**Rail-guided pallet transfer car with a roller deck**

**Who needs it and why**
- Plants with parallel pallet conveyors on both sides of an aisle. Fork trucks now shuttle the pallets and hold up both lines.
- Built to order, about 6 cars a year.

**What it must do**
- Carry 1,500 kg: two 1,200 x 800 pallets in line, 750 kg each, up to 1.6 m high with the pallet.
- Travel at 0.9 m/s or more, up to 15 km a day. Convey both ways at the conveyors' 0.25 m/s.

**What it must fit**
- Two tracks flush with the floor: running surfaces 70 mm wide and 1,715 apart, each with a groove 25 wide and 20 deep along its inner edge. At most 10 kN per wheel.
- Conveyor rollers 312 mm above the tracks; match within 3 mm. Conveyor ends stand 2,700 mm apart.
- Parking bay 3.0 m long, along the tracks.
- Five-pole enclosed conductor rail, 400 V three-phase, 16 A: 3.1 m up, 1,050 mm to one side of the centre line. Installed load 3.2 kW.

**Safety**
- People cross the aisle. The car must stop before it touches them, within 1.2 m of full speed, or 1.5 m if power fails.
- Loads and people stay apart at both aisle ends, also when someone leans there with 500 N at 1.1 m.
- A stop control at each corner, 0.6 to 1.7 m up.
- Without power, two people can push it (400 N) with no covers off.
- EN 619, EN 60204-1; IP54; indoor dust and pallet splinters.

**Cost and maker**
- Build cost under €45,000, with no tooling bought for this car.
- The maker is a general machine builder with cutting, machining, forming, welding and panel wiring. Regular suppliers cover castings, mouldings, profiles, heat treatment, gears, coatings and catalogue drives.

# The design

## What the loads come to

The payload weighs 14.7 kN. I allow 1,300 kg for the empty car, so 2,800 kg moves in all. The pallets won't lie centred: on a deck 2,565 long they can sit 82 off lengthwise, and up to 180 off across it. With that offset the worst wheel carries about 8 kN in travel, under the 10 kN limit.

The height decides most of the layout. Roller tops at 310.5 above the tracks, 1.5 below the conveyors', leave 221.5 under an 88.9 roller for frame, drive and cables.

## Wheels outside the deck

Wheels under the rollers would give the shortest car. A 200 wheel with a 15 deep flange reaches 215, so 6.5 mm would remain below the rollers, and the wheelbase would shrink to about 1,000 with the wheels 1,770 apart across the car. A flanged car that short for its width tends to skew and bind. I put the axles beyond the deck, 1,700 apart, under low hoods. The car becomes 2,710 long over its scanner cages, and the bay allows 3,000.

Each wheel stands between two UCF208 flange bearings 196 apart. Bending in the 40 mm shaft is 8,000 x 196 / 4 = 392 N m, or 62 MPa. A wheel overhung by half that distance would double it. At 4 kN per bearing the life is (29.6 / 4)³ = 405 million turns, about 250,000 km.

The wheels are turned from C45, with induction-hardened treads. A cone locking assembly of 900 N m clamps each to its shaft, against a drive peak of 310, so a wheel needs no key. A spacer sleeve sets the gauge.

## One motor, two driven wheels

I plan a safety stop at 0.5 m/s². That asks 2,800 x 0.5 = 1,400 N of the treads, or 140 N m. With the load pushed to the rear and the car's own weight shared evenly, the front pair carries 12.2 kN and grips with 1,830 N at a friction of 0.15. The reserve is for stops while travelling backward, when a tall load leans off the front wheels; at 0.6 m/s² there would be almost none. One driven wheel would have half the grip and slide. Two motors would need a second gearbox and brake, and matched speeds. So one 2.2 kW gearmotor turns both front wheels through a cross shaft. At 15:1 it gives 205 N m rated and 310 peak, and 1,430 rpm becomes 1.0 m/s, of which the inverter allows 0.95.

The gearbox has parallel shafts, so the motor lies along the axle. Its cowl spans 46 to 245 above the tracks, inside a hood 305 high. A torque arm of 140 takes the reaction: 310 / 0.14 = 2.2 kN on a rubber bush rated for 3.

## Fourteen rollers on one chain drive

Motorised rollers would save the chains but need fourteen drives and their controls, which works against the price. One 0.75 kW gearmotor under the middle rollers drives two of them, and chain loops pass the motion outward. Rolling drag of 5% and a start in one second ask about 1,110 N, or 49 N m; the unit gives 125.

The roller pitch is 190.5, twelve links of 10B-1 chain. With 16 teeth a loop then closes at 2 x 12 + 16 = 40 links, an even number. A pallet that is fully on the deck lies on at least six rollers. If only three carry it, each takes 2.45 kN, and its tube of 88.9 x 3.2 sees 39 MPa at mid-span.

The axles stand still in laser-cut cradles, which set pitch and height. The motor's plate slides down 10 to tighten the drive chain. The other loops have no tensioner and are replaced when worn.

## A frame of tube, not tooling

Six cars a year and no tooling rule out castings and pressed frames. The chassis is S355 tube: an outer ring of 80 x 140 x 6, with cross and long beams of 80 x 120 x 5. A cross beam under 65% of the payload sags less than 0.5 mm between the wheel plates, so the deck stays level.

Plates, hoods, covers and cages are laser-cut, then folded or welded where needed. Shafts and roller axles start as ground bar. The rollers' sprockets and bearing cups are turned, then welded into the tubes.

Welding pulls the frame out of true. The wheel plates' bearing holes are therefore drilled and reamed in line afterwards, and two dowels locate each housing. It is a large set-up, but it holds toe and camber without shims.

## Keeping people and pallets apart

A contact bumper would have to be deeper than the stopping distance, so a laser scanner looks ahead at each end instead. The ramp takes 0.95² / 1.0 = 0.90 m. If power fails, the 7 N m brake gives 7 x 15 / 0.1 = 1,050 N and the loaded car needs 2,800 x 0.95² / 2,100 = 1.2 m. The scanner field is set to 1.9 m.

Mesh walls close both aisle ends from 460 to 2,110 above the tracks. Sheet aprons, welded under their lower rails, end behind the hoods' back edges, so the hoods still lift off. Their 50 x 50 x 3 posts see 57 MPa at the root if one post takes the whole 500 N. Their feet are only as deep as the posts, though, so two ties join the tops of the walls and let all the feet share. A load has 1,800 of height under the ties.

The side covers are folded in to 4 from the end rollers, inside EN 619's limit of 5. The chain guard's ends slope at 15 degrees, so a pallet that arrives askew rides up instead of catching.

## Power and cables

An 80 x 80 mast reaches the conductor rail and is tied to the front wall's top rail. Its collector cable runs down inside, then up a duct to the cabinet, which hangs on the front wall at working height. Most other cables drop through the same duct to the front bay. Troughs keep them off the wheels, and a bridge carries them over the axle. Those for the rear bay run inside a long beam; stop-button cables climb inside the corner posts.

A handle on the cabinet lifts the travel brake through a Bowden cable. Rubber scrapers clear splinters ahead of the leading wheels.

## Building and servicing it

The chassis is welded, machined and painted first. The wheel plates' slots open upward, so complete wheel sets drop in, the front one with its gearmotor. The deck follows. Its rear side member stands back 2 mm while the rollers are laid in, and the axle bolts then draw it up. Walls, mast, cabinet and cables come next, hoods last. To lift an axle, the hood, troughs and bridge come off first.

## Check against the brief

- **Payload 1,500 kg, two pallets:** met in length, 2,565 of deck for 2,400. The roller tubes' 39 MPa is far under S235's 235; the frame's welds are still to be worked out.
- **Load height 1.6 m:** met, 1.80 m.
- **Travel 0.9 m/s:** met, 0.95. **Deck 0.25 m/s:** met both ways, with 1,400 / 26 = 54 rpm on 88.9 rollers.
- **15 km a day:** met on bearing life, over 16,000 days; tread wear to be tested.
- **Tracks:** met; the flanges are 15 thick and 15 deep, with 2.5 of play to each running surface.
- **10 kN per wheel:** met in travel, about 8 on level tracks; met by the sum during transfer, 8.7, and to be tested there. With the leading pallet's centre over the end roller, one wheel would take up to 10.9 if the conveyor sat low and carried nothing yet. The rollers therefore sit 1.5 below the conveyors', so that a conveyor carries its share as soon as the pallet reaches it; one that is itself more than 1.5 too low would not. That case stays open until the buyer says how low his conveyors may lie. If its first roller lies 50 in from its end, the load's centre is then only 200 off the car's middle, and the wheel takes 14.7 x 1,085 / 1,770 x 1,030 / 1,700 = 5.5 of the load, or 8.7 in all if the car's own weight lies evenly. Gearmotor, cabinet and mast put more of it on the front right wheel, which is to be weighed. The frame has no suspension, so uneven tracks shift load between wheels and can take one past 10 kN. How much the frame's twist evens out must be calculated, and the tracks' tolerance asked of the buyer.
- **Roller height within 3 mm:** nominally 1.5 low; to be tested, as the deck has no height adjustment and must nowhere stand above a conveyor. The tolerances of wheels, frame and cradles have 1.5 each way, and must first be added up.
- **2,700 between conveyors:** met, 2,649 over the docking eyes' screws. That leaves 25 a side.
- **3.0 m bay:** met, 2.71 m.
- **Conductor rail:** met; the five-pole collector runs 1,050 aside and 3.1 m up, with 12 of height adjustment each way.
- **3.2 kW:** met by ratings, 2,200 + 750 + 240 = 3,190 W. The motors' losses and the brake coils aren't in that, so the power drawn is yet to be determined.
- **Stop in 1.2 m:** 0.90 m plus reaction time; to be tested. The ramp lasts 0.95 / 0.5 = 1.9 s, so after a stop button the contactors open at 2.0 s and don't cut it short. This stop is to be measured backward with a tall load, when the front wheels have the least grip.
- **Stop in 1.5 m without power:** about 1.2 m plus the brake's closing time; to be tested. Empty, the front wheels may slide under the brake: with the weight shared evenly they grip with about 960 N. The stop stays shorter than when loaded, but the treads may wear flat spots. If these wheels weigh in under 7.0 kN together, a weaker brake has to be chosen that still stops the loaded car.
- **Loads and people apart:** met below the mesh, missed by 3 behind it. Its openings of 27 ask for 120 to a moving load (EN ISO 13857), and a pallet 180 off leaves 117, so the rear mesh needs openings of 12 at most, which ask for 80. Under the walls' lower rails a gap of 155 would let a hand reach the rollers, so the aprons close it down to 10 below the hoods' tops, 3.5 behind their edges. Each deck edge eye goes in through a window of 32 x 50 and leaves no more than 11 of it free on any side.
- **500 N lean:** met in the posts, 57 MPa of 235; the mesh's give toward the load needs a sum, and the feet are to be tested with the ties on.
- **Stop controls:** met, four at 1.42 m.
- **Push under 400 N:** about 275 N at 1% rolling drag, plus the gearbox; to be tested, as one of the two must hold the brake handle meanwhile.
- **EN 619:** met at the end rollers' nip; the rest, with EN 60204-1 and IP54, is to be tested.
- **€45,000:** not costed, which must be done before release. One travel motor, one deck motor and tube-and-sheet work serve it. **No tooling:** met.

design.py (build123d, millimetres) builds the pieces and their assembly, and ends with product, the parts list, where each made piece names the folder of its shop programs. Its other words: bodies: what moves as one, the first standing still; joins: how the copies of a body hold; joints: a tree, each at 0 in the pose drawn; stops: copies that meet at the end of a range; couples: gears, screws, belts and cables; rolls: how it runs on the floor; cables: drawn only; order: each copy with the way it comes from, and how far; show: about six seconds of the product at work; along: threaded on before the wire is fixed; carries: the load of its use; yearly: how many are made in a year; spec: the ratings, loads, sizes and flows of such a product; drives: what moves each axis; tools: tool points with their payload; tolerances: datums, sizes and fits that matter, by piece. Part 1 of 6:

FILE: design.py
"""Rail-guided pallet transfer car. It travels along y, its roller deck conveys along x, and the cabinet end (-y) is the front."""

import math
from collections import namedtuple
from itertools import cycle

from build123d import *


# ---------------------------------------------------------------- sizes

Tube = namedtuple("Tube", "w h wall r")  # a hollow section and its outer corner radius
Bore = namedtuple("Bore", "at along d depth tapped sink reamed", defaults=[False, 0, False])  # a drilled, tapped, countersunk or reamed hole

THIN, SHEET, STRIP, PLATE, FOOT, HEAVY = 1.5, 2, 3, 6, 8, 12  # stock thicknesses
CLEAR = {4: 4.5, 5: 5.5, 6: 6.6, 8: 9, 10: 11, 12: 13.5}  # ISO 273, medium
PITCH = {4: 0.7, 5: 0.8, 6: 1, 8: 1.25, 10: 1.5, 12: 1.75, 14: 2, 20: 1.5}  # ISO 261, coarse; M20 is the glands' thread
WELD_PREP = 3  # a sleeve's hole is countersunk this much wider, welded and ground flush
RIVET_HOLE, RIVET_HEAD, CLINCH_HOLE = 6, 0.5, 5.4  # M4 nuts for thin walls

# Chassis
WIDTH, LENGTH = 2600, 2340
TRACK, CLEARANCE = 15, 40  # the tracks' tops over z = 0, where the wheels' flanges reach; the beams over the tracks
BEAM = Tube(80, 140, 6, 10)
TOP = TRACK + CLEARANCE + BEAM.h
BEAM_Z = TOP - BEAM.h / 2
INNER_X, INNER_Y = WIDTH / 2 - BEAM.w, LENGTH / 2 - BEAM.w
END_VENT = (-624, 178)  # a vent hole in the end beam's face
GUARD_Y = 700  # outer face of the guards and of the cross beams
JOIST = Tube(80, 120, 5, 8)  # cross and long beams
JOIST_TOP = TOP - HEAVY
JOIST_Z = JOIST_TOP - JOIST.h / 2
JOIST_Y = GUARD_Y - JOIST.w / 2
LONG_BEAM_X = (240, 940)  # the inner pair are also the cable ways to the rear
PAD_W = 100
WAY_D, MOTOR_WAY_X, EYE_WAY_X, LINER_OUT = 32, 120, 520, 3  # cable holes

AXLE_Y, AXLE_D, IDLER_L, SHAFT_CHAMFER = 850, 40, 270, 0.6
HALF_SHAFT_X, HALF_SHAFT_L, COUPLING_D, COUPLING_L, COUPLING_KEY_X = 15, 1000, 65, 124, 41
WHEEL_X, WHEEL_D = 885, 200
FLANGE_D, FLANGE_T, TREAD_W = WHEEL_D + 2 * TRACK, 15, 60
WHEEL_L, WHEEL_IN = FLANGE_T + TREAD_W, FLANGE_T + TREAD_W / 2  # the second from its inner face to the tread's middle
AXLE_Z = TRACK + WHEEL_D / 2
PLATE_T, PLATE_GAP, PLATE_LOW, PLATE_SLOT, BELLY_W = 15, 124, 43, 58, 160
BEARING_X = PLATE_GAP / 2 + PLATE_T  # from the wheel's middle to a bearing's back
UCF_SIDE, UCF_BOLTS, UCF_FLANGE, UCF_HUB, UCF_MID, UCF_SEAT = 130, 102, 16, 36, 21, 80  # UCF208
UCF_RING_D, UCF_RING_L, UCF_RING_Z, UCF_GRUB_Z, UCF_RACE_W = 51.8, 49.2, 2, 43.2, 21
DOWEL_D, DOWEL_L, DOWEL_DROP, DOWEL_SPAN = 8, 30, 26, 104  # two to a bearing, below the axle; they hold toe and camber within 1 mrad
DOWEL_OVER, DOWEL_GRIP, DOWEL_SLIP = 0.01, 0.03, 0.02  # the pin is m6; it is tight in the plate, and the bearing slips over it
DOWEL_SLOT = 0.6  # the bearing's second hole is so much longer, in the line of the two dowels
END_PLAY, SLEEVE_PLAY = 0.5, 0.3  # at each end of a roller; of a sleeve on its shaft
CONE_D, CONE_L, CONE_Z, CONE_SCREWS = 65, 45, 22, 8  # locking assembly 40 x 65, under the tread's middle
WHEEL_BORE, CONE_RELIEF = AXLE_D + SLEEVE_PLAY, (0.3, 4, 0.8)  # the seat's relief, after DIN 509 E: depth, width and radius
WHEEL_SLEEVE_D, WHEEL_SLEEVE_L = 50, BEARING_X + UCF_RING_Z - WHEEL_IN
Key = namedtuple("Key", "w h length sunk hub")  # DIN 6885 A; depth in the shaft and in the hub
COUPLING_KEY, GEARBOX_KEY, DECK_KEY = Key(12, 8, 40, 5, 3.3), Key(12, 8, 100, 5, 3.3), Key(8, 7, 50, 4, 3.3)
SCRAPER_W, SCRAPER_H, SCRAPER_LOW, SCRAPER_Y, SCRAPER_SCREW_Z, SCRAPER_SCREWS, SCRAPER_ADJUST = 70, 80, TRACK + 2, 985, 83, 40, 10
KEYWAY_R = 0.5

# Gearmotors. Stage: ratio and centre distance; the motor's axis lies at motor_x from the output's
Gearmotor = namedtuple("Gearmotor", "first second motor_x r_out r_far journal lay_d fins stack rotor_d shaft_d brake_d box_top box_turn")
TRAVEL = Gearmotor((4.5, 55), (10 / 3, 78), 133, 72, 85, 55, 20, 196, 250, 100, 28, 128, 150, -115)
DECK = Gearmotor((5.2, 45), (5, 45), 0, 70, 55, 40, 14, 156, 190, 75, 19, 103, 128, 180)
GEARBOX_L, GEARBOX_WALL, GEARBOX_BOLTS = 130, 20, 76
BRAKE_L, FAN_L, ENCODER_L, TERMINAL_BOX = 48, 26, 30, 100
FAN_GAP, GRILLE_SLOT, GRILLE_SLOTS = 4, (30, 8), 24  # from brake to fan; the cowl's slots keep a finger out
TRAVEL_X, TRAVEL_TILT, HOLLOW_END = 560, 20, 24
PILOT_D, PILOT_L, PILOT_PLAY = 80, 6, 0.04  # the travel gearbox's spigot, in the torque arm's bore of H8
RELEASE_Z, RELEASE_TURN = -TRAVEL.stack - 28, -25  # the pivot of the travel brake's hand release, and its lever's way from the terminal box
RELEASE_R, RELEASE_ROD, RELEASE_SWING, RELEASE_ANCHOR = 140, 10, 8, 34  # 60 N on the lever lift the brake
ARM_L, ARM_TILT, ARM_EYE_D, ARM_NOSE_R = 140, 45, 55, 37
BUSH_D, BUSH_L, BUSH_SHELL, BUSH_CORE_D, BUSH_CORE_L, BUSH_BORE = 45, 60, 2, 25, 64, 12.2  # 2200 N at the peak put 1.5 MPa on the rubber
ARM_EYE_BORE, ARM_X = BUSH_D - 0.06, TRAVEL_X + GEARBOX_L + FOOT / 2
ARM_EYE_Y = -AXLE_Y + ARM_L * math.cos(math.radians(ARM_TILT))
ARM_EYE_Z = AXLE_Z + ARM_L * math.sin(math.radians(ARM_TILT))
LUG_X = ARM_X + BUSH_CORE_L / 2
WALL_Y, WALL_TOP, WALL_WINDOW = -494, 222, 102  # the motor wall's back; it leaves no room for a finger behind the lower comb
MOTOR_PLATE, MOTOR_PLATE_BOLTS, MOTOR_RISE, MOTOR_SINK = (200, 150), (172, 110), 3, 10  # sinking takes up 17 of the drive chain's length
MOTOR_PLATE_X = (DECK.r_out - DECK.second[1] - DECK.r_far) / 2  # centred on the gearbox's outline, which so leaves a spanner room at each bolt over the whole slide
JACK_LUG, JACK_Y, JACK_L = (40, 52), 22, 50  # the screw that tightens the drive chain
DECK_SHAFT_D, DECK_SHAFT_L, SPROCKET_HUB_D, SPROCKET_L, SPROCKET_SCREW = 30, 60, 52, 55, 15

# Roller deck; chain ISO 606 10B-1
CHAIN_P, CHAIN_ROLLER, CHAIN_INSIDE, CHAIN_PLATE, CHAIN_H, CHAIN_PIN, CHAIN_W = 15.875, 10.16, 9.65, 1.7, 14.7, 5.08, 19.6
TEETH, TOOTH_W, TIP_D, TIP_BEVEL = 16, 9, 88, 1.5
PITCH_R = CHAIN_P / 2 / math.sin(math.pi / TEETH)
ROLLERS, ROLLER_PITCH, ROLLER_Z = 14, 12 * CHAIN_P, 281  # their tops lie 1.5 below the conveyors', which so carry their share of a pallet at once
ROLLER_X = [(k - (ROLLERS - 1) / 2) * ROLLER_PITCH for k in range(ROLLERS)]
ROLLER_D, ROLLER_WALL, ROLLER_AXLE_D = 88.9, 3.2, 25
DECK_Y, ROLLER_END = 600, 580  # the side members' inner faces; the rollers' ends
TUBE_BORE, TUBE_BORE_L = 83.4, 14  # both ends of the drawn tube are ground out to H8
COLLAR_L, PLUG_L, PLUG_D = 5, 12, TUBE_BORE - 0.05
CUP_L, CUP_R, CUP_SKIRT, CUP_FLOOR = 57, 8, 72, 27  # its seam lies on a thin skirt, well behind the bearing's seat
HEAD_L, NECK_D, HUB_BORE = 87, 62, 45
ROWS = (39, 15)  # the two rows of teeth from the sprocket's outer end
TUBE_Y0, TUBE_Y1 = -ROLLER_END + HEAD_L - PLUG_L, ROLLER_END - CUP_L + PLUG_L
BALL_D, BALL_W, BALL_RING, BALL_DEEP = 52, 15, 33.6, 7  # bearing 6205-2RS C3, and how deep it lies
RACE_W, RACE_DEEP, RACE_PLAY = 7, 1, 0.05
SEAT_D = BALL_D - 0.015  # the middle of 52 M7: the outer ring turns, so it is pressed in
CLIP_D, CLIP_T, CLIP_SLOT = 55, 2, 2.15  # DIN 472
CRADLE_T, CRADLE_L, CRADLE_Z, CRADLE_SEAT, CRADLE_LEAD = 4, 2540, (-45, 14), ROLLER_AXLE_D + 0.4, 4  # holds the axles at their height and pitch
AXLE_SLEEVE_D, AXLE_SLEEVE_L = 32, DECK_Y - CRADLE_T - ROLLER_END + BALL_DEEP - END_PLAY
DRIVE_RUN = 11 * CHAIN_P
DECK_MOTOR_Z = ROLLER_Z - math.sqrt(DRIVE_RUN ** 2 - (ROLLER_PITCH / 2) ** 2)
MEMBER_L, MEMBER_W, MEMBER_H, MEMBER_T, MEMBER_BOLT_Y = 2590, 49, 115, 5, 34
MEMBER_SHIFT = 2  # a member stands so far back in its slots while the rollers go in
MEMBER_BOLT_X = [ROLLER_X[k] for k in (1, 3, 5, 8, 10, 12)]
NOSE_L, NOSE_SLOPE = 42, 15  # both ends of the chain guard slope down to below the rollers' tops
CHAIN_GUARD_L, CHAIN_GUARD_H, CHAIN_GUARD_DEEP, CHAIN_GUARD_FOOT, CHAIN_GUARD_SCREW_Y = MEMBER_L - 2 * NOSE_L, 25, 78, 44, 28
CHAIN_GUARD_T, CHAIN_GUARD_BACK = STRIP, 6
CHAIN_GUARD_SCREW_X = [k * ROLLER_PITCH for k in (-6, -4, -2, 1, 3, 5, 6)]
CHAIN_GUARD_OIL_X = [k * ROLLER_PITCH for k in (-3, -1, 2)]
CHAIN_GUARD_TOP = TOP + MEMBER_H + CHAIN_GUARD_H
COMB_GAP, LOWER_COMB_Y, LOWER_COMB_GAP = 4, -515, 5  # the chain case
WELL_X, WELL_Z = LONG_BEAM_X[0] - JOIST.w / 2, JOIST_TOP - JOIST.h + JOIST.r  # its well for the motor's sprocket
SIDE_COVER_L, SIDE_COVER_Z = 1290, (75, 305)
NIP_GAP, NIP_Y = 4, (CHAIN_GUARD_DEEP - DECK_Y + 2, DECK_Y - CRADLE_T - 2)  # its top is folded in toward the end roller (EN 619: 5 at most)
SIDE_SCREWS = [(y, z) for y in (-570, -190, 190, 570) for z in (95, 165)]

# Hoods, from their back edge and the chassis' top
HOOD_W, HOOD_H, HOOD_FLAT, HOOD_DEEP, HOOD_BROW, HOOD_RIM = 2510, 125, 215, 415, 55, 465
HOOD_T, HOOD_RIM_X, HOOD_CREASE_R, HOOD_RIM_R = STRIP, WIDTH / 2 - 2, 8, 3
HOOD_SCREW_X, HOOD_SCREW_Y = (-1050, -650, -250, 250, 650, 1050), 450
HOOD_END_SCREW = (1278, 85)
HOOD_POST_D, HOOD_POST_Y = 20, 24
HOOD_POST_H = HOOD_H - HOOD_T
HOOD_LIP, HOOD_LIP_X = 30, 1089  # the back edge is folded down, and lies on rests between the posts
HOOD_REST_X, HOOD_REST_W, HOOD_REST_Z = (-530, -85, 85, 530), 40, (145, TOP + HOOD_H - HOOD_LIP)
PLATE_X = [s * WHEEL_X + t * (PLATE_GAP + PLATE_T) / 2 for s in (-1, 1) for t in (-1, 1)]
TROUGH_X, TROUGH_Y, TROUGH_L, TROUGH_W, TROUGH_H = 750, -753, 470, 38, 30  # keep the cables off the wheels
TROUGH_SCREW_Y, TROUGH_Z = -760, TOP + 60
BRIDGE_W, BRIDGE_LIP, BRIDGE_ENDS, BRIDGE_DROP = 360, 20, (-1110, -660), (250, -785)  # carries the cables over the axle; they drop through its back
BRIDGE_SCREW_X, BRIDGE_SCREW_Y = 150, (-1104, -675)  # on the end beam and on the deck pad
WINDOW_W, WINDOW_H, WINDOW_Z = 90, 26, 27
DOCK_CABLE_Z = 300
SLOPE = math.degrees(math.atan2(HOOD_H - HOOD_BROW, HOOD_DEEP - HOOD_FLAT))
LABEL_X, LABEL_Y, LABEL, NAME_PLATE = 1040, 80, (260, 65), (75, 125)

# Guards
POST = Tube(50, 50, 3, 4)
GUARD_TOP, RAIL_Z, BAY = 2125, 500, 850
SOLE = 10  # the feet of guards and mast
POST_Y, POST_Z = GUARD_Y - POST.w / 2, TOP + SOLE
CORNER_X, MIDDLE_X = 1.5 * BAY, BAY / 2
BAY_W, BAY_Z0, BAY_Z1 = BAY - POST.w, RAIL_Z + POST.h / 2, GUARD_TOP - POST.h
STRIP_W, SLIT_L, SLIT_W, SLIT_PITCH = 20, 95, 2, 130
WIRE, MESH = 3, 30
MESH_COLUMNS, MESH_ROWS, MESH_Z = 27, 52, 528
FOOT_BOLTS, CORNER_BOLT_X, FOOT_EDGE = 100, (1165, 1205), 20
PLUG_Z, PLUG_HOLE, POST_EXIT_Z, POST_CABLE_HOLE = 1945, 22, 260, 12
BOLT_SLEEVE_D, BOLT_SLEEVE_HOLE = 12, 12.2  # welded in where a bolt goes through a tube
TIE, TIE_X, TIE_PLATE_L, TIE_BOLTS = Tube(40, 40, 3, 6), 1105, 104, 74
SIGN, SIGN_Z, SIGN_X, SIGN_HOLE = 162, 1563, (-1090, -900, -690, 790, 980), (66, 69)
APRON_Y, APRON_LOW, APRON_TOP = 696, 310, RAIL_Z - POST.h / 2  # the middle of the sheet; its lower edge hangs behind the hood's
EYE_WINDOW, EYE_WINDOW_DROP, DUCT_NOTCH = (32, 50), 10, (50, 80)  # an edge eye goes in through the window; the duct covers the notch for its earth lug
EYE_X, EYE_Z, EYE_PLATE, EYE_PLATE_Y = 1220, 437, (60, 65), 656
EYE_TILT = 4  # the beam rises to its reflector through a pallet's top boards, which run its whole length
TOP_PLATE, TOP_PLATE_HOLE = (75, 85), (40, 42)
REFLECTOR_PLATE_Z, REFLECTOR_PLATE_T = (410, 560), 5
REFLECTOR, REFLECTOR_Z, REFLECTOR_FOOT, REFLECTOR_SCREWS = (52, 62, 8), 495, (14, 4), 28
DOCK_Z, BOX_EYE, BOX_EYE_SCREWS = 367, (20, 44, 72), 52
LOAD_EYE_AT, LOAD_EYE_Z, LOAD_EYE_T = (-965, 230), 274, 5  # a pallet 800 wide covers y = -220 to 278, wherever it lies on the rollers
LOW_EYE_Z = 140  # two more load eyes on the inner long beams, at y = 0, so that none are a pallet's length apart
STOP_X, STOP_Z, STOP_BOX, STOP_LID, STOP_SCREWS, STOP_LID_SCREWS, STOP_CABLE_Z = 1265, 1455, (76, 36, 120), 20, 80, (50, 106), 1582
MUSHROOM_Z, RESET_Z = -16, 22

# Mast
MAST, MAST_X, MAST_TOP = Tube(80, 80, 3, 6), 1135, 2915  # top
MAST_Y = -GUARD_Y - MAST.w / 2
MAST_FOOT, MAST_BOLTS, MAST_PAD = (150, 120), (118, 80), (180, 140)
MAST_FOOT_Y = -GUARD_Y - MAST_FOOT[1] / 2
MAST_WAY_Z, MAST_WAY_D, MAST_SLEEVE_D = 272, 50, 18
MAST_BOLT_Z, MAST_LUG_T, MAST_LUG, MAST_LUG_BOLT_X = 2155, 5, (80, 112, 55), 1225
SHELF_L, SHELF_Z, GUSSET, STACK_X, STACK_D, STACK_CABLE_Z = 137, 2427, 58, 1008, 57, 2387
STACK_TIERS = (0, 86, 128, 170, 212, 225)
STACK_SPIGOT = (48, 8)  # each tier's bayonet in the one below
TOW_ARM, TOW_BOLTS, TOW_REACH, COLLECTOR_BOLTS, COLLECTOR_Z = (66, 80, 150), 40, 60, 44, 115

# Cabinet
BAR, BAR_L, BAR_Z = Tube(40, 40, 4, 6), 900, (1020, 1785)
CABINET_W, CABINET_H, CABINET_DEEP, CABINET_Z = 600, 800, 228, 1000
CABINET_Y = -GUARD_Y - BAR.w
CABINET_BOLT_X, CABINET_BOLT_Z, CABINET_BOSS_D, BAR_SLEEVE_D = 270, (1025, 1780), 16, 20
LIP, FLOOR_LIP, DOOR_GAP, DOOR_DEEP = 18, 15, 3.5, 18.5
DOOR_FRAME_W, SEAL_T, SEAL_W, SEAL_IN, DOOR_EARTH, SHELL_EARTH, STUD_FLANGE = 20, 4.7, (9, 3), 9, (250, 1070), (-900, 1070), 1.5
ANTENNA_Y, ANTENNA_Z = -835, 1520
WALL_FITTING_Y, KEY_Z, HANDLE_Z = -815, 1420, 1200  # back-off key and brake release handle, on the right wall
SELECTOR_BEZEL, SELECTOR_RIM, SELECTOR_FACE, SELECTOR_TALL, SELECTOR_DRAWN = 30, 9, 19, 42, 45
SELECTOR_PANEL, SELECTOR_BLOCKS, SELECTOR_DEPTH = 2, 2, 45
HANDLE_L, HANDLE_ARM, HANDLE_W, HANDLE_OUT, HANDLE_SWING, HANDLE_ANCHOR = 160, 45, 14, 29, 25, 70  # 25 N on the grip draw the wire 19
HANDLE_BASE_T, HANDLE_SCREWS, SHEATH_D, PULL_WIRE_D = 8, ((0, -60), (45, 0)), 5, 2
DOOR_Y = CABINET_Y - CABINET_DEEP - DOOR_GAP - DOOR_DEEP
CABINET_MID = CABINET_Z + CABINET_H / 2
LOCK_X, LOCK_Z, LOCK_HOLE, LOCK_FLATS = -255, 300, 22.5, 20.2
HINGE_X, HINGE_Y, HINGE_Z, DOOR_SWING = CABINET_W / 2 + 7, CABINET_Y - CABINET_DEEP + 3.5, 280, 120
KNUCKLE_L, HINGE_CLIP_Z, HINGE_PIN_L = 30, 30.3, 33  # a clip on each pin keeps the locked door from being lifted off
DOOR_SIGN, DOOR_SIGN_Z = (210, 297), 1450
ISOLATOR_Y, ISOLATOR_Z, ISOLATOR_LABEL, ISOLATOR_LABEL_Z = -865, 1461, (60, 105), 1360
SWITCH_HOLE, SWITCH_NOTCH = 22.3, (3.2, 24.1)  # IEC 60947-5-1, for isolator and key switch
VENT, VENT_CUT, VENT_Y, INLET_Z, OUTLET_Z = 150, 124, -835, 1137, 1665
HORN_X, HORN_SCREWS, HORN_WAY_D, HORN_FEED_D, HORN_FEED_Z = -385, 42, 12, 10, 10  # its cable runs inside the upper bar, from the right end
GLAND_Y = (-880, -835, -795)
SIGNAL_GLANDS = [*[(-225 + 27 * k, GLAND_Y[k % 2]) for k in range(7)], (-117, GLAND_Y[2])]
POWER_GLANDS = [*[(30 + 33 * k, GLAND_Y[k % 2]) for k in range(6)], (96, GLAND_Y[2])]
CONDUIT_GLAND = (-15, GLAND_Y[1])
GLANDS = {16: (20, 22, 8), 20: (25, 27, 13.4), 32: (36, 34, 21.4)}  # thread: across flats, height, bore
PANEL, PANEL_T, STANDOFF_L, STANDOFF_D, PANEL_BOLTS = (510, 710), 4, 12, 8.7, (480, 680)
PANEL_Y = CABINET_Y - STANDOFF_L - PANEL_T
POWER_Z, BRANCH_Z, LOGIC_Z, TERMINAL_Z = 1675, 1530, 1335, 1150
RAIL_L, SHORT_RAIL_L, SHORT_RAIL_X, RAIL_END = 460, 250, -105, 10
INVERTER_Z, INVERTER_H, INVERTER_SCREWS = 1605, 170, 186  # at the top, by the air outlet, with 100 free above and below
Module = namedtuple("Module", "x z w h deep")
BREAKER, FUSE = Module(-180, POWER_Z, 54, 84, 72), Module(-130, POWER_Z, 36, 84, 72)
CONTACTORS = [Module(x, POWER_Z, 45, 84, 90) for x in (-80, -28)]
BRAKE_FUSES, RELAYS = [Module(x, BRANCH_Z, 36, 84, 72) for x in (-194, -157)], [Module(x, BRANCH_Z, 16, 84, 70) for x in (-130, -113)]
TRAVEL_BREAKER, DECK_BREAKER = [Module(x, BRANCH_Z, 54, 84, 72) for x in (-77, -22)]
SUPPLY, PROTECTOR, RADIO = Module(-183, LOGIC_Z, 60, 124, 115), Module(-120, LOGIC_Z, 54, 90, 90), Module(189, LOGIC_Z, 45, 100, 100)
PLC, SAFETY = Module(85, LOGIC_Z, 150, 100, 75), Module(-41, LOGIC_Z, 90, 100, 115)
TERMINALS, POWER_TERMINALS, SUPPLY_TERMINALS = Module(-112, TERMINAL_Z, 188, 56, 66), Module(82, TERMINAL_Z, 136, 56, 48), Module(188, TERMINAL_Z, 42, 56, 52)
TRAVEL_INVERTER, DECK_INVERTER = [Module(x, INVERTER_Z, w, INVERTER_H, deep) for x, w, deep in ((80, 100, 170), (185, 76, 150))]
RESISTOR = Module(-450, BEAM_Z, 50, INVERTER_H, 45)  # lies along the inner face of the front end beam, which takes its heat
DUCT_W, DUCT_DEEP, DUCT_Z, DUCT_LID_LEG = 86, 63, (307, 755), 20
DUCT_SCREWS, DUCT_LID_SCREW_Z, DUCT_LID_SCREW_Y = (50, 26), (355, 715), 50
CONDUIT_X, CONDUIT_Y, CONDUIT_D, CLIP_Z, BRANCH_X = 474, -714, 21, (1255, 1655, 1915), 450
BRANCH_D, BRANCH_W, BRANCH_PORTS, HORN_CONDUIT_X, RAIL_TIE_X = 10, 56, (-13, 9), 457, (338, 610)
BOND_Z, MAST_BOND, DUCT_BOND = (235, 120), (260, -880, 140), (10, 335, -40)  # the earth straps' studs: post and cross beam; mast and side beam; duct and deck pad

# Scanner cage, from the middle of the end beam's face and the tracks' top, and the lamps
CAGE_R, CAGE_IN, CAGE_MID, HOOP_Z, HOOP_LOW = 102, 80, 83, (88, 126, 164, 202), 10
CAGE_BACK_Z, CHEEK_L, CHEEK_X, CAGE_BOLTS = (42, 178), 54, 94, [(x, z) for x in (-70, 70) for z in (62, 149)]
LID_SCREWS = [(s * x, y) for s in (-1, 1) for x, y in ((87, -30), (65, -148))]
SCANNER_W, SCANNER_Y, SCANNER_Z, SCANNER_SCREW_Y, SCANNER_SCREW_Z = 102, 92, (22, 65, 150, 198), 70, (104, 142)
SCANNER_PANEL_Z, SCANNER_LAMPS, SCANNER_MARK = (92, 120), (18, 98), (12, 15)
LAMP_Y, LAMP_Z, LAMP_TILT, LAMP_PIVOT, LAMP_STUD_Y = -748, 2157, 35, (78, -30), -670
SWITCH_X, SWITCH_Y, SWITCH_SHELF, SWITCH_SHELF_Z = (-745, -650, -555), -738, (-775, -290, 72), 74
SWITCH_NOSE = 50  # puts the faces 15 over the plates in the floor
HUB_X, HUB_SCREWS, CHASSIS_EARTH = -430, 164, (-310, -756)
LIMIT_X, LIMIT_Z, LIMIT_BODY, LIMIT_SCREWS = 330, 110, (40, 42, 76), (30, 60)  # overtravel switch to EN 50041
LIMIT_ROLLER_D, LIMIT_LOW = 14, TRACK + 15  # it meets a ramp at each end of the track

X, Y, Z = Vector(1, 0, 0), Vector(0, 1, 0), Vector(0, 0, 1)
UP = (Align.CENTER, Align.CENTER, Align.MIN)
DOWN = (Align.CENTER, Align.CENTER, Align.MAX)
SIDES = (-1, 1)


# ---------------------------------------------------------------- features

def block(x0, x1, y0, y1, z0, z1, mode=Mode.ADD):
    with Locations(((x0 + x1) / 2, (y0 + y1) / 2, (z0 + z1) / 2)):
        Box(abs(x1 - x0), abs(y1 - y0), abs(z1 - z0), mode=mode)


def rod(at, along, d, length, mode=Mode.ADD):
    with Locations(Plane(at, z_dir=along)):
        Cylinder(d / 2, length, align=UP, mode=mode)


def drill(bores):
    for bore in bores:
        rod(bore.at, bore.along, bore.d, bore.depth, Mode.SUBTRACT)
        if bore.sink:
            with Locations(Plane(bore.at, z_dir=bore.along)):
                Cone(bore.sink / 2, 0, bore.sink / 2, align=UP, mode=Mode.SUBTRACT)


def drill_blind(bores):
    """Tapped holes whose tap drill goes three pitches deeper and ends in its point."""
    drill(bores)
    for bore in bores:
        core, deep = round(bore.d - PITCH[bore.d], 1), bore.depth + 3 * PITCH[bore.d]
        rod(bore.at, bore.along, core, deep, Mode.SUBTRACT)
        with Locations(Plane(Vector(bore.at) + bore.along * deep, z_dir=bore.along)):
            Cone(core / 2, 0, 0.3 * core, align=UP, mode=Mode.SUBTRACT)


def sleeve_hole(at, along, d, depth):
    return Bore(at, along, d, depth, sink=round(d + WELD_PREP))


def grid(w, h):
    return [(s * w / 2, t * h / 2) for s in SIDES for t in SIDES]


def hollow(plane, tube):
    with BuildSketch(plane) as section:
        RectangleRounded(tube.w, tube.h, tube.r)
        RectangleRounded(tube.w - 2 * tube.wall, tube.h - 2 * tube.wall, tube.r - tube.wall, mode=Mode.SUBTRACT)
    return section.sketch


def folded(plane, line, t, *radii):
    """Section of a sheet that is folded along the line, with its thickness on the left and these inner radii."""
    points = [Vector(p) for p in line]
    ways = [(b - a).normalized() for a, b in zip(points, points[1:])]
    lefts = [Z.cross(way) for way in ways]
    others = [p + (a + b) * (t / (1 + a.dot(b))) for p, a, b in zip(points, lefts[:1] + lefts, lefts + lefts[-1:])]
    with BuildSketch(plane) as section:
        Polygon(*[(p.X, p.Y) for p in points + others[::-1]], align=None)
        for point, other, a, b, r in zip(points[1:], others[1:], ways, ways[1:], cycle(radii)):
            inner, outer = (other, point) if a.cross(b).Z > 0 else (point, other)
            fillet(section.vertices().sort_by_distance(inner)[0], r)
            fillet(section.vertices().sort_by_distance(outer)[0], r + t)
    return section.sketch


def pear(plane, r0, r1, apart):
    """Two circles on the x axis and the tangents between them."""
    sin = (r0 - r1) / apart
    cos = math.sqrt(1 - sin ** 2)
    with BuildSketch(plane) as outline:
        with BuildLine():
            a = Line((r0 * sin, -r0 * cos), (apart + r1 * sin, -r1 * cos))
            b = Line((apart + r1 * sin, r1 * cos), (r0 * sin, r0 * cos))
            ThreePointArc(a @ 1, (apart + r1, 0), b @ 0)
            ThreePointArc(b @ 1, (-r0, 0), a @ 0)
        make_face()
    return outline.sketch


def profile(points):
    """Half the section of a round piece, as radius and height."""
    with BuildSketch(Plane.XZ) as half:
        Polygon(*points, align=None)
    return half.sketch


def hexagon(flats, z=0):
    with BuildSketch(Plane.XY.offset(z)) as outline:
        RegularPolygon(flats / 2, 6, major_radius=False)
    return outline.sketch


def rounded(plane, w, h, r, at=(0, 0)):
    with BuildSketch(plane) as outline:
        with Locations(at):
            RectangleRounded(w, h, r)
    return outline.sketch


def keyseat(plane, key):
    with BuildSketch(plane) as outline:
        SlotOverall(key.length, key.w)
    return outline.sketch


# ---------------------------------------------------------------- chassis

END_BEAM_BORES = [
    *[Bore((x, LENGTH / 2 - BEAM.w / 2 - GUARD_Y - HOOD_SCREW_Y, BEAM.h / 2), -Z, 6, BEAM.wall, True) for x in HOOD_SCREW_X],
    *[Bore((x, -BEAM.w / 2, TRACK + z - BEAM_Z), Y, 6, BEAM.wall, True) for x, z in CAGE_BOLTS],
    *[Bore((RESISTOR.x + s * INVERTER_SCREWS / 2, BEAM.w / 2, 0), -Y, 4, BEAM.wall, True) for s in SIDES],
    *[Bore((s * BRIDGE_SCREW_X, (LENGTH - BEAM.w) / 2 + BRIDGE_SCREW_Y[0], BEAM.h / 2), -Z, 6, BEAM.wall, True) for s in SIDES],
    Bore((END_VENT[0], -BEAM.w / 2, END_VENT[1] - BEAM_Z), Y, 8, BEAM.wall)]
SIDE_BEAM_BORES = [
    *[Bore((s * (GUARD_Y + HOOD_END_SCREW[1]), WIDTH / 2 - BEAM.w / 2 - HOOD_END_SCREW[0], BEAM.h / 2), -Z, 6, BEAM.wall, True) for s in SIDES],
    *[Bore((y, -BEAM.w / 2, z - BEAM_Z), Y, 6, BEAM.wall, True) for y, z in SIDE_SCREWS]]
BEAM_VENT_BORES = [Bore((0, 0, -BEAM.h / 2), Z, 8, BEAM.wall)]  # for welding
LONG_BEAM_BORES = [Bore((0, 0, -JOIST.h / 2), Z, 8, JOIST.wall),  # vent for welding
                   *[Bore((0, -JOIST.w / 2, LOW_EYE_Z - JOIST_Z + s * BOX_EYE_SCREWS / 2), Y, 4, JOIST.wall, True) for s in SIDES]]
FOOT_BOLT_X = [s * x for s in SIDES for x in (MIDDLE_X - FOOT_BOLTS / 2, MIDDLE_X + FOOT_BOLTS / 2, *CORNER_BOLT_X)]
DECK_PAD_BORES = [*[Bore((x, GUARD_Y - POST_Y, HEAVY), -Z, 10, HEAVY, True) for x in FOOT_BOLT_X],
                  *[Bore((x, GUARD_Y - DECK_Y - MEMBER_BOLT_Y, HEAVY), -Z, 10, HEAVY, True) for x in MEMBER_BOLT_X],
                  *[Bore((s * BRIDGE_SCREW_X, GUARD_Y + BRIDGE_SCREW_Y[1], HEAVY), -Z, 6, HEAVY, True) for s in SIDES]]
CROSS_BEAM_BORES = [*[Bore((x, -JOIST.w / 2, 0), Y, WAY_D, JOIST.w) for x in (-EYE_WAY_X, -LONG_BEAM_X[0], MOTOR_WAY_X, LONG_BEAM_X[0], EYE_WAY_X)],
                    *[Bore((LIMIT_X + s * LIMIT_SCREWS[0] / 2, -JOIST.w / 2, LIMIT_Z + s * LIMIT_SCREWS[1] / 2 - JOIST_Z), Y, 5, JOIST.wall, True) for s in SIDES],
                    *[Bore((bore.at[0], bore.at[1] - JOIST.w / 2, JOIST.h / 2), -Z, 12, JOIST.wall) for bore in DECK_PAD_BORES]]  # room for the bolts' tips
MOTOR_PLATE_BOLT_AT = [(MOTOR_PLATE_X + x, z) for x, z in grid(*MOTOR_PLATE_BOLTS)]
MOTOR_WALL_BORES = [Bore((MOTOR_WAY_X, 0, JOIST_Z - DECK_MOTOR_Z), -Y, 20, HEAVY, True), *[Bore((x, 0, z), -Y, 8, HEAVY, True) for x, z in MOTOR_PLATE_BOLT_AT]]
JACK_LUG_BORES = [Bore((0, JACK_Y, HEAVY), -Z, 10, HEAVY, True)]
WHEEL_PLATE_BORES = [*[Bore((PLATE_T / 2, y, z), -X, 14, PLATE_T, True) for y, z in grid(UCF_BOLTS, UCF_BOLTS)],
                     *[Bore((PLATE_T / 2, s * DOWEL_SPAN / 2, -DOWEL_DROP), -X, DOWEL_D + DOWEL_OVER - DOWEL_GRIP, PLATE_T, reamed=True) for s in SIDES]]
TROUGH_POST_BORES = [Bore((0, AXLE_Y + TROUGH_SCREW_Y, TOP - AXLE_Z), -Z, 6, 13, True)]
MAST_PAD_BORES = [Bore((x, y, HEAVY), -Z, 10, HEAVY, True) for x, y in grid(*MAST_BOLTS)]
TORQUE_LUG_BORES = [Bore((0, 0, 0), X, BUSH_BORE, HEAVY)]
SWITCH_SHELF_BORES = [Bore((s * HUB_SCREWS / 2, 0, PLATE), -Z, 4, PLATE, True) for s in SIDES]
SCRAPER_BAR_BORES = [Bore((s * SCRAPER_SCREWS / 2, 0, 0), Y, 6, FOOT, True) for s in SIDES]
HOOD_POST_BORES = [Bore((0, 0, HOOD_POST_H), -Z, 10, 22, True)]
LOAD_EYE_BORES = [Bore((0, 0, LOAD_EYE_Z - JOIST_TOP + s * BOX_EYE_SCREWS / 2), X, 4, LOAD_EYE_T, True) for s in SIDES]


def mitred_beam(length, bores):
    with BuildPart() as beam:
        extrude(hollow(Plane.YZ, BEAM), length / 2, both=True)
        for s in SIDES:
            split(bisect_by=Plane((s * length / 2, -BEAM.w / 2, 0), z_dir=(s, 1, 0)), keep=Keep.BOTTOM)
        drill(bores)
    return beam.part


def make_end_beam():
    return mitred_beam(WIDTH, END_BEAM_BORES)


def make_side_beam():
    return mitred_beam(LENGTH, BEAM_VENT_BORES + SIDE_BEAM_BORES)


def make_cross_beam():
    with BuildPart() as beam:
        extrude(hollow(Plane.YZ, JOIST), INNER_X, both=True)
        drill(CROSS_BEAM_BORES)
    return beam.part


def make_long_beam():
    with BuildPart() as beam:
        extrude(hollow(Plane.YZ, JOIST), GUARD_Y - JOIST.w, both=True)
        drill(LONG_BEAM_BORES)
    return beam.part


def make_deck_pad():
    with BuildPart() as pad:
        block(-INNER_X, INNER_X, 0, PAD_W, 0, HEAVY)
        drill(DECK_PAD_BORES)
    return pad.part


def make_wheel_plate():
    """Origin on the axle. The slot opens upward, so that a wheel set is lowered in whole; the bearings' bolt and dowel holes are drilled and reamed in line once the chassis is welded."""
    front, back = AXLE_Y - INNER_Y, AXLE_Y - GUARD_Y
    top, low, belly = TOP - AXLE_Z, JOIST_TOP - JOIST.h - AXLE_Z, PLATE_LOW - AXLE_Z
    with BuildPart() as plate:
        with BuildSketch(Plane.YZ):
            Polygon((front, low), (-BELLY_W, low), (-BELLY_W / 2, belly), (BELLY_W / 2, belly), (back, low), (back, top), (front, top), align=None)
            with Locations((0, top)):
                SlotCenterToCenter(2 * top, PLATE_SLOT, rotation=90, mode=Mode.SUBTRACT)
        extrude(amount=PLATE_T / 2, both=True)
        drill(WHEEL_PLATE_BORES)
        drill_blind(TROUGH_POST_BORES)
    return plate.part


def make_hood_post():
    with BuildPart() as post:
        Cylinder(HOOD_POST_D / 2, HOOD_POST_H, align=UP)
        chamfer(post.edges().filter_by(GeomType.CIRCLE), 0.5)
        drill_blind(HOOD_POST_BORES)
    return post.part


def make_mast_pad():
    with BuildPart() as pad:
        edge, back = INNER_X - MAST_X, MAST_FOOT[1] / 2
        block(edge - MAST_PAD[0], edge, back - MAST_PAD[1], back, 0, HEAVY)
        drill(MAST_PAD_BORES)
    return pad.part


def make_motor_wall():
    """Origin on the deck motor's axis. The window passes the sprocket and the gearbox's bolts."""
    with BuildPart() as wall:
        block(-WELL_X, WELL_X, -HEAVY, 0, JOIST_TOP - JOIST.h - DECK_MOTOR_Z, WALL_TOP - DECK_MOTOR_Z)
        extrude(rounded(Plane.XZ, WALL_WINDOW, WALL_WINDOW + MOTOR_RISE + MOTOR_SINK - 4, 10, (0, (MOTOR_RISE - MOTOR_SINK) / 2)), HEAVY, mode=Mode.SUBTRACT)
        drill(MOTOR_WALL_BORES)
    return wall.part


def make_motor_plate():
    """Carries the deck gearmotor, and slides down the wall until the chain is taut. Its bolts stand beside the gearbox, outside the chain case."""
    shift = (MOTOR_SINK - MOTOR_RISE) / 2
    with BuildPart() as plate:
        with BuildSketch(Plane.XZ):
            with Locations((MOTOR_PLATE_X, shift)):
                RectangleRounded(*MOTOR_PLATE, 6)
            Circle(SPROCKET_HUB_D / 2 + 3, mode=Mode.SUBTRACT)
            with Locations(*[(x, z + shift) for x, z in MOTOR_PLATE_BOLT_AT]):
                SlotCenterToCenter(MOTOR_RISE + MOTOR_SINK, CLEAR[8], rotation=90, mode=Mode.SUBTRACT)
        extrude(amount=-FOOT)
        drill([Bore((x, 0, z), Y, CLEAR[8], FOOT) for x, z in grid(GEARBOX_BOLTS, GEARBOX_BOLTS)])
    return plate.part


def make_hood_rest():
    with BuildPart() as rest:
        extrude(rounded(Plane.XZ, HOOD_REST_W, HOOD_REST_Z[1] - HOOD_REST_Z[0], 3, (0, sum(HOOD_REST_Z) / 2)), FOOT)
    return rest.part


def make_jack_lug():
    with BuildPart() as lug:
        with BuildSketch() as outline:
            with Locations((0, JACK_LUG[1] / 2 - HEAVY)):
                Rectangle(*JACK_LUG)
            fillet(outline.vertices().group_by(Axis.Y)[-1], 10)
        extrude(amount=HEAVY)
        drill(JACK_LUG_BORES)
    return lug.part


def make_torque_lug():
    back, nose = -GUARD_Y - ARM_EYE_Y, 24
    with BuildPart() as lug:
        with BuildSketch(Plane.YZ) as outline:
            Polygon((-nose, nose), (-nose, -nose), (back - nose, JOIST_Z - ARM_EYE_Z), (back, JOIST_Z - ARM_EYE_Z), (back, nose), align=None)
            fillet(outline.vertices().group_by(Axis.X)[0], 15)
        extrude(amount=HEAVY)
        drill(TORQUE_LUG_BORES)
    return lug.part


def make_switch_shelf():
    left, right, deep = SWITCH_SHELF
    with BuildPart() as shelf:
        block(left - HUB_X, right - HUB_X, -GUARD_Y - SWITCH_Y - deep, -GUARD_Y - SWITCH_Y, 0, PLATE)
        drill([Bore((x - HUB_X, 0, 0), Z, 30.5, PLATE) for x in SWITCH_X] + SWITCH_SHELF_BORES)
    return shelf.part


def make_load_eye_bracket():
    with BuildPart() as bracket:
        extrude(folded(Plane.XZ, [(0, LOAD_EYE_Z - JOIST_TOP + BOX_EYE[2] / 2), (0, 0), (45, 0)], LOAD_EYE_T, LOAD_EYE_T), 15, both=True)
        drill(LOAD_EYE_BORES)
    return bracket.part


def make_scraper_bar():
    """Spans a pair of wheel plates ahead of the wheel."""
    with BuildPart() as bar:
        block(-PLATE_GAP / 2, PLATE_GAP / 2, 0, FOOT, -20, 20)
        drill(SCRAPER_BAR_BORES)
    return bar.part


def make_scraper():
    with BuildPart() as blade:
        block(-SCRAPER_W / 2, SCRAPER_W / 2, 0, FOOT, SCRAPER_LOW - SCRAPER_SCREW_Z, SCRAPER_LOW + SCRAPER_H - SCRAPER_SCREW_Z)
        with BuildSketch(Plane.XZ), GridLocations(SCRAPER_SCREWS, 0, 2, 1):
            SlotCenterToCenter(SCRAPER_ADJUST, CLEAR[6], rotation=90)
        extrude(amount=-FOOT, mode=Mode.SUBTRACT)
    return blade.part


def make_scraper_clamp():
    with BuildPart() as clamp:
        extrude(rounded(Plane.XZ, SCRAPER_W, 28, 3), -STRIP)
        drill([Bore((s * SCRAPER_SCREWS / 2, 0, 0), Y, CLEAR[6], STRIP) for s in SIDES])
    return clamp.part


def make_cable_trough():
    """Its holes suit the left and the right wheel."""
    half = TROUGH_W / 2
    with BuildPart() as trough:
        extrude(folded(Plane.YZ, [(-half, TROUGH_H), (-half, 0), (half, 0), (half, TROUGH_H)], SHEET, SHEET), TROUGH_L / 2, both=True)
        drill([Bore((x - math.copysign(TROUGH_X, x), TROUGH_SCREW_Y - TROUGH_Y, 0), Z, CLEAR[6], SHEET) for x in PLATE_X])
    return trough.part


def make_cable_bridge():
    """Lies on end beam and deck pad, and comes off before the axle is lifted. The cables are tied to its slots."""
    half, (front, back), (drop_w, drop_y) = BRIDGE_W / 2, BRIDGE_ENDS, BRIDGE_DROP
    start, end, flat = 5 - INNER_Y, -5 - GUARD_Y, BRIDGE_W / 2 - 3 * SHEET
    with BuildPart() as bridge:
        extrude(folded(Plane.XZ.offset(-end), [(half, -BRIDGE_LIP), (half, SHEET), (-half, SHEET), (-half, -BRIDGE_LIP)], SHEET, SHEET), end - start, dir=-Y)
        extrude(rounded(Plane.XY, 2 * flat, back - front, 4, (0, (front + back) / 2)), SHEET)
        with BuildSketch():
            with Locations((0, back)):
                RectangleRounded(drop_w, 2 * (back - drop_y), 15)
            with Locations((0, (start + drop_y) / 2)), GridLocations(40, 100, 8, 3):
                SlotOverall(24, 7, rotation=90)
            with Locations(*[(s * BRIDGE_SCREW_X, front) for s in SIDES]):
                SlotCenterToCenter(2 * (BRIDGE_SCREW_Y[0] - front), CLEAR[6], rotation=90)
        extrude(amount=SHEET, mode=Mode.SUBTRACT)
        drill([Bore((s * BRIDGE_SCREW_X, BRIDGE_SCREW_Y[1], 0), Z, CLEAR[6], SHEET) for s in SIDES])
    return bridge.part


def make_trough_post():
    with BuildPart() as post:
        extrude(hexagon(10), TROUGH_Z - TOP)
        shank(6, 10)
        drill([Bore((0, 0, TROUGH_Z - TOP), -Z, 6, 12)])
    return post.part


def make_liner():
    """The cross beam lies below z = 0."""
    with BuildPart() as liner:
        rod((0, 0, LINER_OUT), -Z, WAY_D - 0.2, JOIST.w + 2 * LINER_OUT)
        Hole(WAY_D / 2 - 2)
    return liner.part


# ---------------------------------------------------------------- running gear

GEARBOX_KEY_X = TRAVEL_X + GEARBOX_L / 2
LEFT_KEYWAYS = [(-COUPLING_KEY_X, COUPLING_KEY)]
RIGHT_KEYWAYS = [(COUPLING_KEY_X, COUPLING_KEY), (GEARBOX_KEY_X, GEARBOX_KEY)]
COUPLING_BORES = [Bore((COUPLING_D / 2, 0, s * COUPLING_KEY_X), -X, 8, (COUPLING_D - AXLE_D) / 2 - COUPLING_KEY.hub, True) for s in SIDES]
WHEEL_RIM = [(FLANGE_D / 2 - 3, 0), (FLANGE_D / 2, 3), (FLANGE_D / 2, FLANGE_T - 6), (FLANGE_D / 2 - 3, FLANGE_T - 3), (WHEEL_D / 2, FLANGE_T),
             (WHEEL_D / 2, WHEEL_L - 2), (WHEEL_D / 2 - 2, WHEEL_L)]

DOWELS = [(-DOWEL_DROP, s * DOWEL_SPAN / 2) for s in SIDES]  # on a bearing's flange


def make_wheel():
    """Flanged rail wheel with an induction-hardened tread. It slides on cold; the seat for its locking assembly is ground to 65 H8."""
    r, seat, (deep, wide, corner) = WHEEL_BORE / 2, CONE_D / 2, CONE_RELIEF
    relief = [(seat, CONE_Z + wide), (seat + deep, CONE_Z + wide - deep / math.tan(math.radians(15))), (seat + deep, CONE_Z)]
    with BuildPart() as wheel:
        revolve(profile([(r, 1), (r + 1, 0), *WHEEL_RIM, (seat + 1, WHEEL_L), (seat, WHEEL_L - 1), *relief, (r, CONE_Z)]), Axis.Z)
        fillet(wheel.edges().filter_by(GeomType.CIRCLE).sort_by_distance((seat + deep, 0, CONE_Z))[0], corner)
    return wheel.part


def make_locking_assembly():
    """Its screws draw one slit cone into another, which grip shaft and wheel."""
    with BuildPart() as ring:
        Cylinder(CONE_D / 2, CONE_L, align=UP)
        Hole(AXLE_D / 2)
        chamfer(ring.edges().filter_by(GeomType.CIRCLE), 0.8)
        block(0, CONE_D, -0.75, 0.75, 0, CONE_L, Mode.SUBTRACT)
        with BuildSketch(Plane.XY.offset(CONE_L)), PolarLocations((CONE_D + AXLE_D) / 4, CONE_SCREWS, start_angle=180 / CONE_SCREWS):  # the heads of its M6 cap screws
            Circle(5)
            RegularPolygon(2.5, 6, major_radius=False, mode=Mode.SUBTRACT)
        extrude(amount=6)
    return ring.part


def keyed_shaft(start, length, keyways):
    """Ground bar 40 h6, with keyways to DIN 6885."""
    with BuildPart() as shaft:
        rod((start, 0, 0), X, AXLE_D, length)
        chamfer(shaft.edges().filter_by(GeomType.CIRCLE), SHAFT_CHAMFER)
        for x, key in keyways:
            extrude(keyseat(Plane((x, 0, AXLE_D / 2)), key), -key.sunk, mode=Mode.SUBTRACT)
    return shaft.part


def make_left_drive_shaft():
    return keyed_shaft(-HALF_SHAFT_X - HALF_SHAFT_L, HALF_SHAFT_L, LEFT_KEYWAYS)


def make_right_drive_shaft():
    return keyed_shaft(HALF_SHAFT_X, HALF_SHAFT_L, RIGHT_KEYWAYS)


def make_idler_axle():
    return keyed_shaft(-IDLER_L / 2, IDLER_L, [])


def make_shaft_coupling():
    """Joins the two drive shafts: bore 40 H7, and a grub screw over each key."""
    with BuildPart() as coupling:
        Cylinder(COUPLING_D / 2, COUPLING_L)
        Hole(AXLE_D / 2)
        chamfer(coupling.edges().filter_by(GeomType.CIRCLE), 1)
        block(0, AXLE_D / 2 + COUPLING_KEY.hub, -COUPLING_KEY.w / 2, COUPLING_KEY.w / 2, -COUPLING_L / 2, COUPLING_L / 2, Mode.SUBTRACT)
        drill(COUPLING_BORES)
    return coupling.part


def sleeve(outer, shaft, length):
    with BuildPart() as bush:
        Cylinder(outer / 2, length, align=UP)
        Hole((shaft + SLEEVE_PLAY) / 2)
        chamfer(bush.edges().filter_by(GeomType.CIRCLE), 0.5)
    return bush.part


def make_wheel_sleeve():
    """Sets the gauge, and takes the flange's thrust to the inner bearing. The outer bearing finds its own place on the shaft."""
    return sleeve(WHEEL_SLEEVE_D, AXLE_D, WHEEL_SLEEVE_L)


def make_key(key):
    with BuildPart() as bar:
        extrude(keyseat(Plane.XY, key), key.h)
        chamfer(bar.edges().group_by(Axis.Z)[-1], 0.6)
    return bar.part


def make_wheel_bearing_housing():
    """UCF208: the insert swivels in its ball seat. The dowels' hole and slot are cut in a jig that centres on that seat."""
    slip = DOWEL_D + DOWEL_OVER + DOWEL_SLIP
    with BuildPart() as housing:
        extrude(rounded(Plane.XY, UCF_SIDE, UCF_SIDE, (UCF_SIDE - UCF_BOLTS) / 2), UCF_FLANGE)
        with Locations((0, 0, UCF_FLANGE)):
            Cone(49.5, 46, UCF_HUB - UCF_FLANGE, align=UP)
        rod((0, 0, UCF_MID + 6), X, 7, 56)  # grease nipple
        with Locations((0, 0, UCF_MID)):
            Sphere(UCF_SEAT / 2, mode=Mode.SUBTRACT)
        drill([Bore((x, y, 0), Z, 16, UCF_FLANGE) for x, y in grid(UCF_BOLTS, UCF_BOLTS)])
        drill([Bore((*DOWELS[0], 0), Z, slip, UCF_FLANGE)])
        with BuildSketch():
            with Locations(DOWELS[1]):
                SlotCenterToCenter(DOWEL_SLOT, slip, rotation=90)
        extrude(amount=UCF_FLANGE, mode=Mode.SUBTRACT)
    return housing.part


def make_dowel():
    with BuildPart() as pin:  # ISO 8735: it is drawn by its M5 thread
        Cylinder((DOWEL_D + DOWEL_OVER) / 2, DOWEL_L, align=DOWN)
        chamfer(pin.edges().filter_by(GeomType.CIRCLE), 0.8)
        drill([Bore((0, 0, 0), -Z, 5, 8)])
    return pin.part


def make_wheel_bearing_race():
    with BuildPart() as ring:
        with Locations((0, 0, UCF_MID)):
            Sphere(UCF_SEAT / 2 - 0.02)
            Cylinder(UCF_SEAT, UCF_RACE_W, mode=Mode.INTERSECT)
        drill([Bore((0, 0, 0), Z, UCF_RING_D + 0.1, UCF_HUB)])
    return ring.part


def make_wheel_bearing_ring():
    with BuildPart() as ring:
        rod((0, 0, UCF_RING_Z), Z, UCF_RING_D, UCF_RING_L)
        Hole(AXLE_D / 2)
        chamfer(ring.edges().filter_by(GeomType.CIRCLE), 0.6)
        drill([Bore((0, 0, UCF_GRUB_Z), X, 8, UCF_RING_D)])
    return ring.part


ARM_TURN = TRAVEL_TILT + ARM_TILT - 180  # from the motor's side of the gearbox to the arm's eye


def make_torque_arm(pilot=PILOT_D):
    """Its faces stay bare where they are clamped, and it is bored for the gearbox's spigot after welding."""
    eye = Vector(ARM_L, 0).rotate(Axis.Z, ARM_TURN)
    with BuildPart() as arm:
        extrude(pear(Plane((0, 0, 0), x_dir=eye, z_dir=Z), TRAVEL.r_out - 2, ARM_NOSE_R, ARM_L), FOOT)
        drill([Bore((0, 0, 0), Z, pilot, FOOT), Bore(eye, Z, ARM_EYE_D + 0.4, FOOT)])
        drill([Bore((x, y, 0), Z, CLEAR[8], FOOT) for x, y in grid(GEARBOX_BOLTS, GEARBOX_BOLTS)])
    return arm.part


def make_torque_eye():
    """Welded through the arm, and then bored for the bush."""
    with BuildPart() as eye:
        Cylinder(ARM_EYE_D / 2, BUSH_L)
        Hole(ARM_EYE_BORE / 2)
        chamfer(eye.edges().filter_by(GeomType.CIRCLE), 0.8)
    return eye.part


def make_bush_layer(outer, bore, length):
    """Shell, rubber or core of the bonded bush. The pin bolt tightens on the core, and not on the rubber."""
    with BuildPart() as layer:
        Cylinder(outer / 2, length)
        Hole(bore / 2)
    return layer.part


# ---------------------------------------------------------------- gearmotors: the output turns about z, the motor lies below z = 0

FIRST_Z, SECOND_Z, GEAR_W = 25, 68, 32


def gear_sizes(stage):
    ratio, apart = stage
    pinion = (2 * apart - 1) / (1 + ratio)
    return pinion, pinion * ratio


def on_motor(unit):
    return Pos(unit.motor_x, 0, 0) * Rot(0, 0, unit.box_turn)


def make_gearbox_housing(unit):
    lay = unit.second[1]
    far = max(lay, unit.motor_x)
    with BuildPart() as housing:
        extrude(pear(Plane.XY, unit.r_out, unit.r_far, far), GEARBOX_L)
        chamfer(housing.edges().group_by(Axis.Z)[-1] + housing.edges().group_by(Axis.Z)[0], 3)
        extrude(pear(Plane.XY.offset(GEARBOX_WALL), unit.r_out - 8, unit.r_far - 8, far), GEARBOX_L - 2 * GEARBOX_WALL, mode=Mode.SUBTRACT)
        drill([Bore((0, 0, GEARBOX_L), -Z, unit.journal + 0.1, GEARBOX_L if unit.motor_x else GEARBOX_WALL),
               Bore((lay, 0, 5), Z, unit.lay_d + 0.1, GEARBOX_L - 10), Bore((unit.motor_x, 0, 0), Z, unit.shaft_d + 0.1, GEARBOX_WALL)])
        drill([Bore((x, y, GEARBOX_L), -Z, 8, 16) for x, y in grid(GEARBOX_BOLTS, GEARBOX_BOLTS)])
    return housing.part


def make_travel_housing():
    with BuildPart() as housing:
        add(make_gearbox_housing(TRAVEL))
        rod((0, 0, GEARBOX_L), Z, PILOT_D - PILOT_PLAY, PILOT_L)
        chamfer(housing.edges().sort_by(Axis.Z)[-1], 0.8)
        drill([Bore((0, 0, GEARBOX_L), Z, TRAVEL.journal + 0.1, PILOT_L)])
    return housing.part


def output_wheel(unit):
    rod((0, 0, SECOND_Z), Z, gear_sizes(unit.second)[1], GEAR_W)
    rod((0, 0, SECOND_Z), Z, unit.journal + 8, GEARBOX_L - GEARBOX_WALL - SECOND_Z - 0.1)


def make_travel_output():
    """Hollow shaft 40 H7, with its keyway uppermost."""
    with BuildPart() as shaft:
        Cylinder(TRAVEL.journal / 2, GEARBOX_L + HOLLOW_END, align=UP)
        output_wheel(TRAVEL)
        rod((0, 0, GEARBOX_WALL + 0.1), Z, TRAVEL.journal + 8, 4)
        Hole(AXLE_D / 2)
        with Locations(Rot(0, 0, TRAVEL_TILT - 90)):
            block(0, AXLE_D / 2 + GEARBOX_KEY.hub, -GEARBOX_KEY.w / 2, GEARBOX_KEY.w / 2, 0, GEARBOX_L + HOLLOW_END, Mode.SUBTRACT)
        drill([Bore((0, 0, GEARBOX_L + HOLLOW_END - 8), X, 8, TRAVEL.journal)])
    return shaft.part


DECK_KEY_Z = GEARBOX_L + DECK_SHAFT_L / 2


def make_deck_output():
    with BuildPart() as shaft:
        rod((0, 0, SECOND_Z), Z, DECK.journal, GEARBOX_L - SECOND_Z)
        output_wheel(DECK)
        rod((0, 0, GEARBOX_L), Z, DECK_SHAFT_D, DECK_SHAFT_L)
        chamfer(shaft.edges().sort_by(Axis.Z)[-1], 1)
        extrude(keyseat(Plane((0, -DECK_SHAFT_D / 2, DECK_KEY_Z), x_dir=Z, z_dir=Y), DECK_KEY), DECK_KEY.sunk, mode=Mode.SUBTRACT)
    return shaft.part
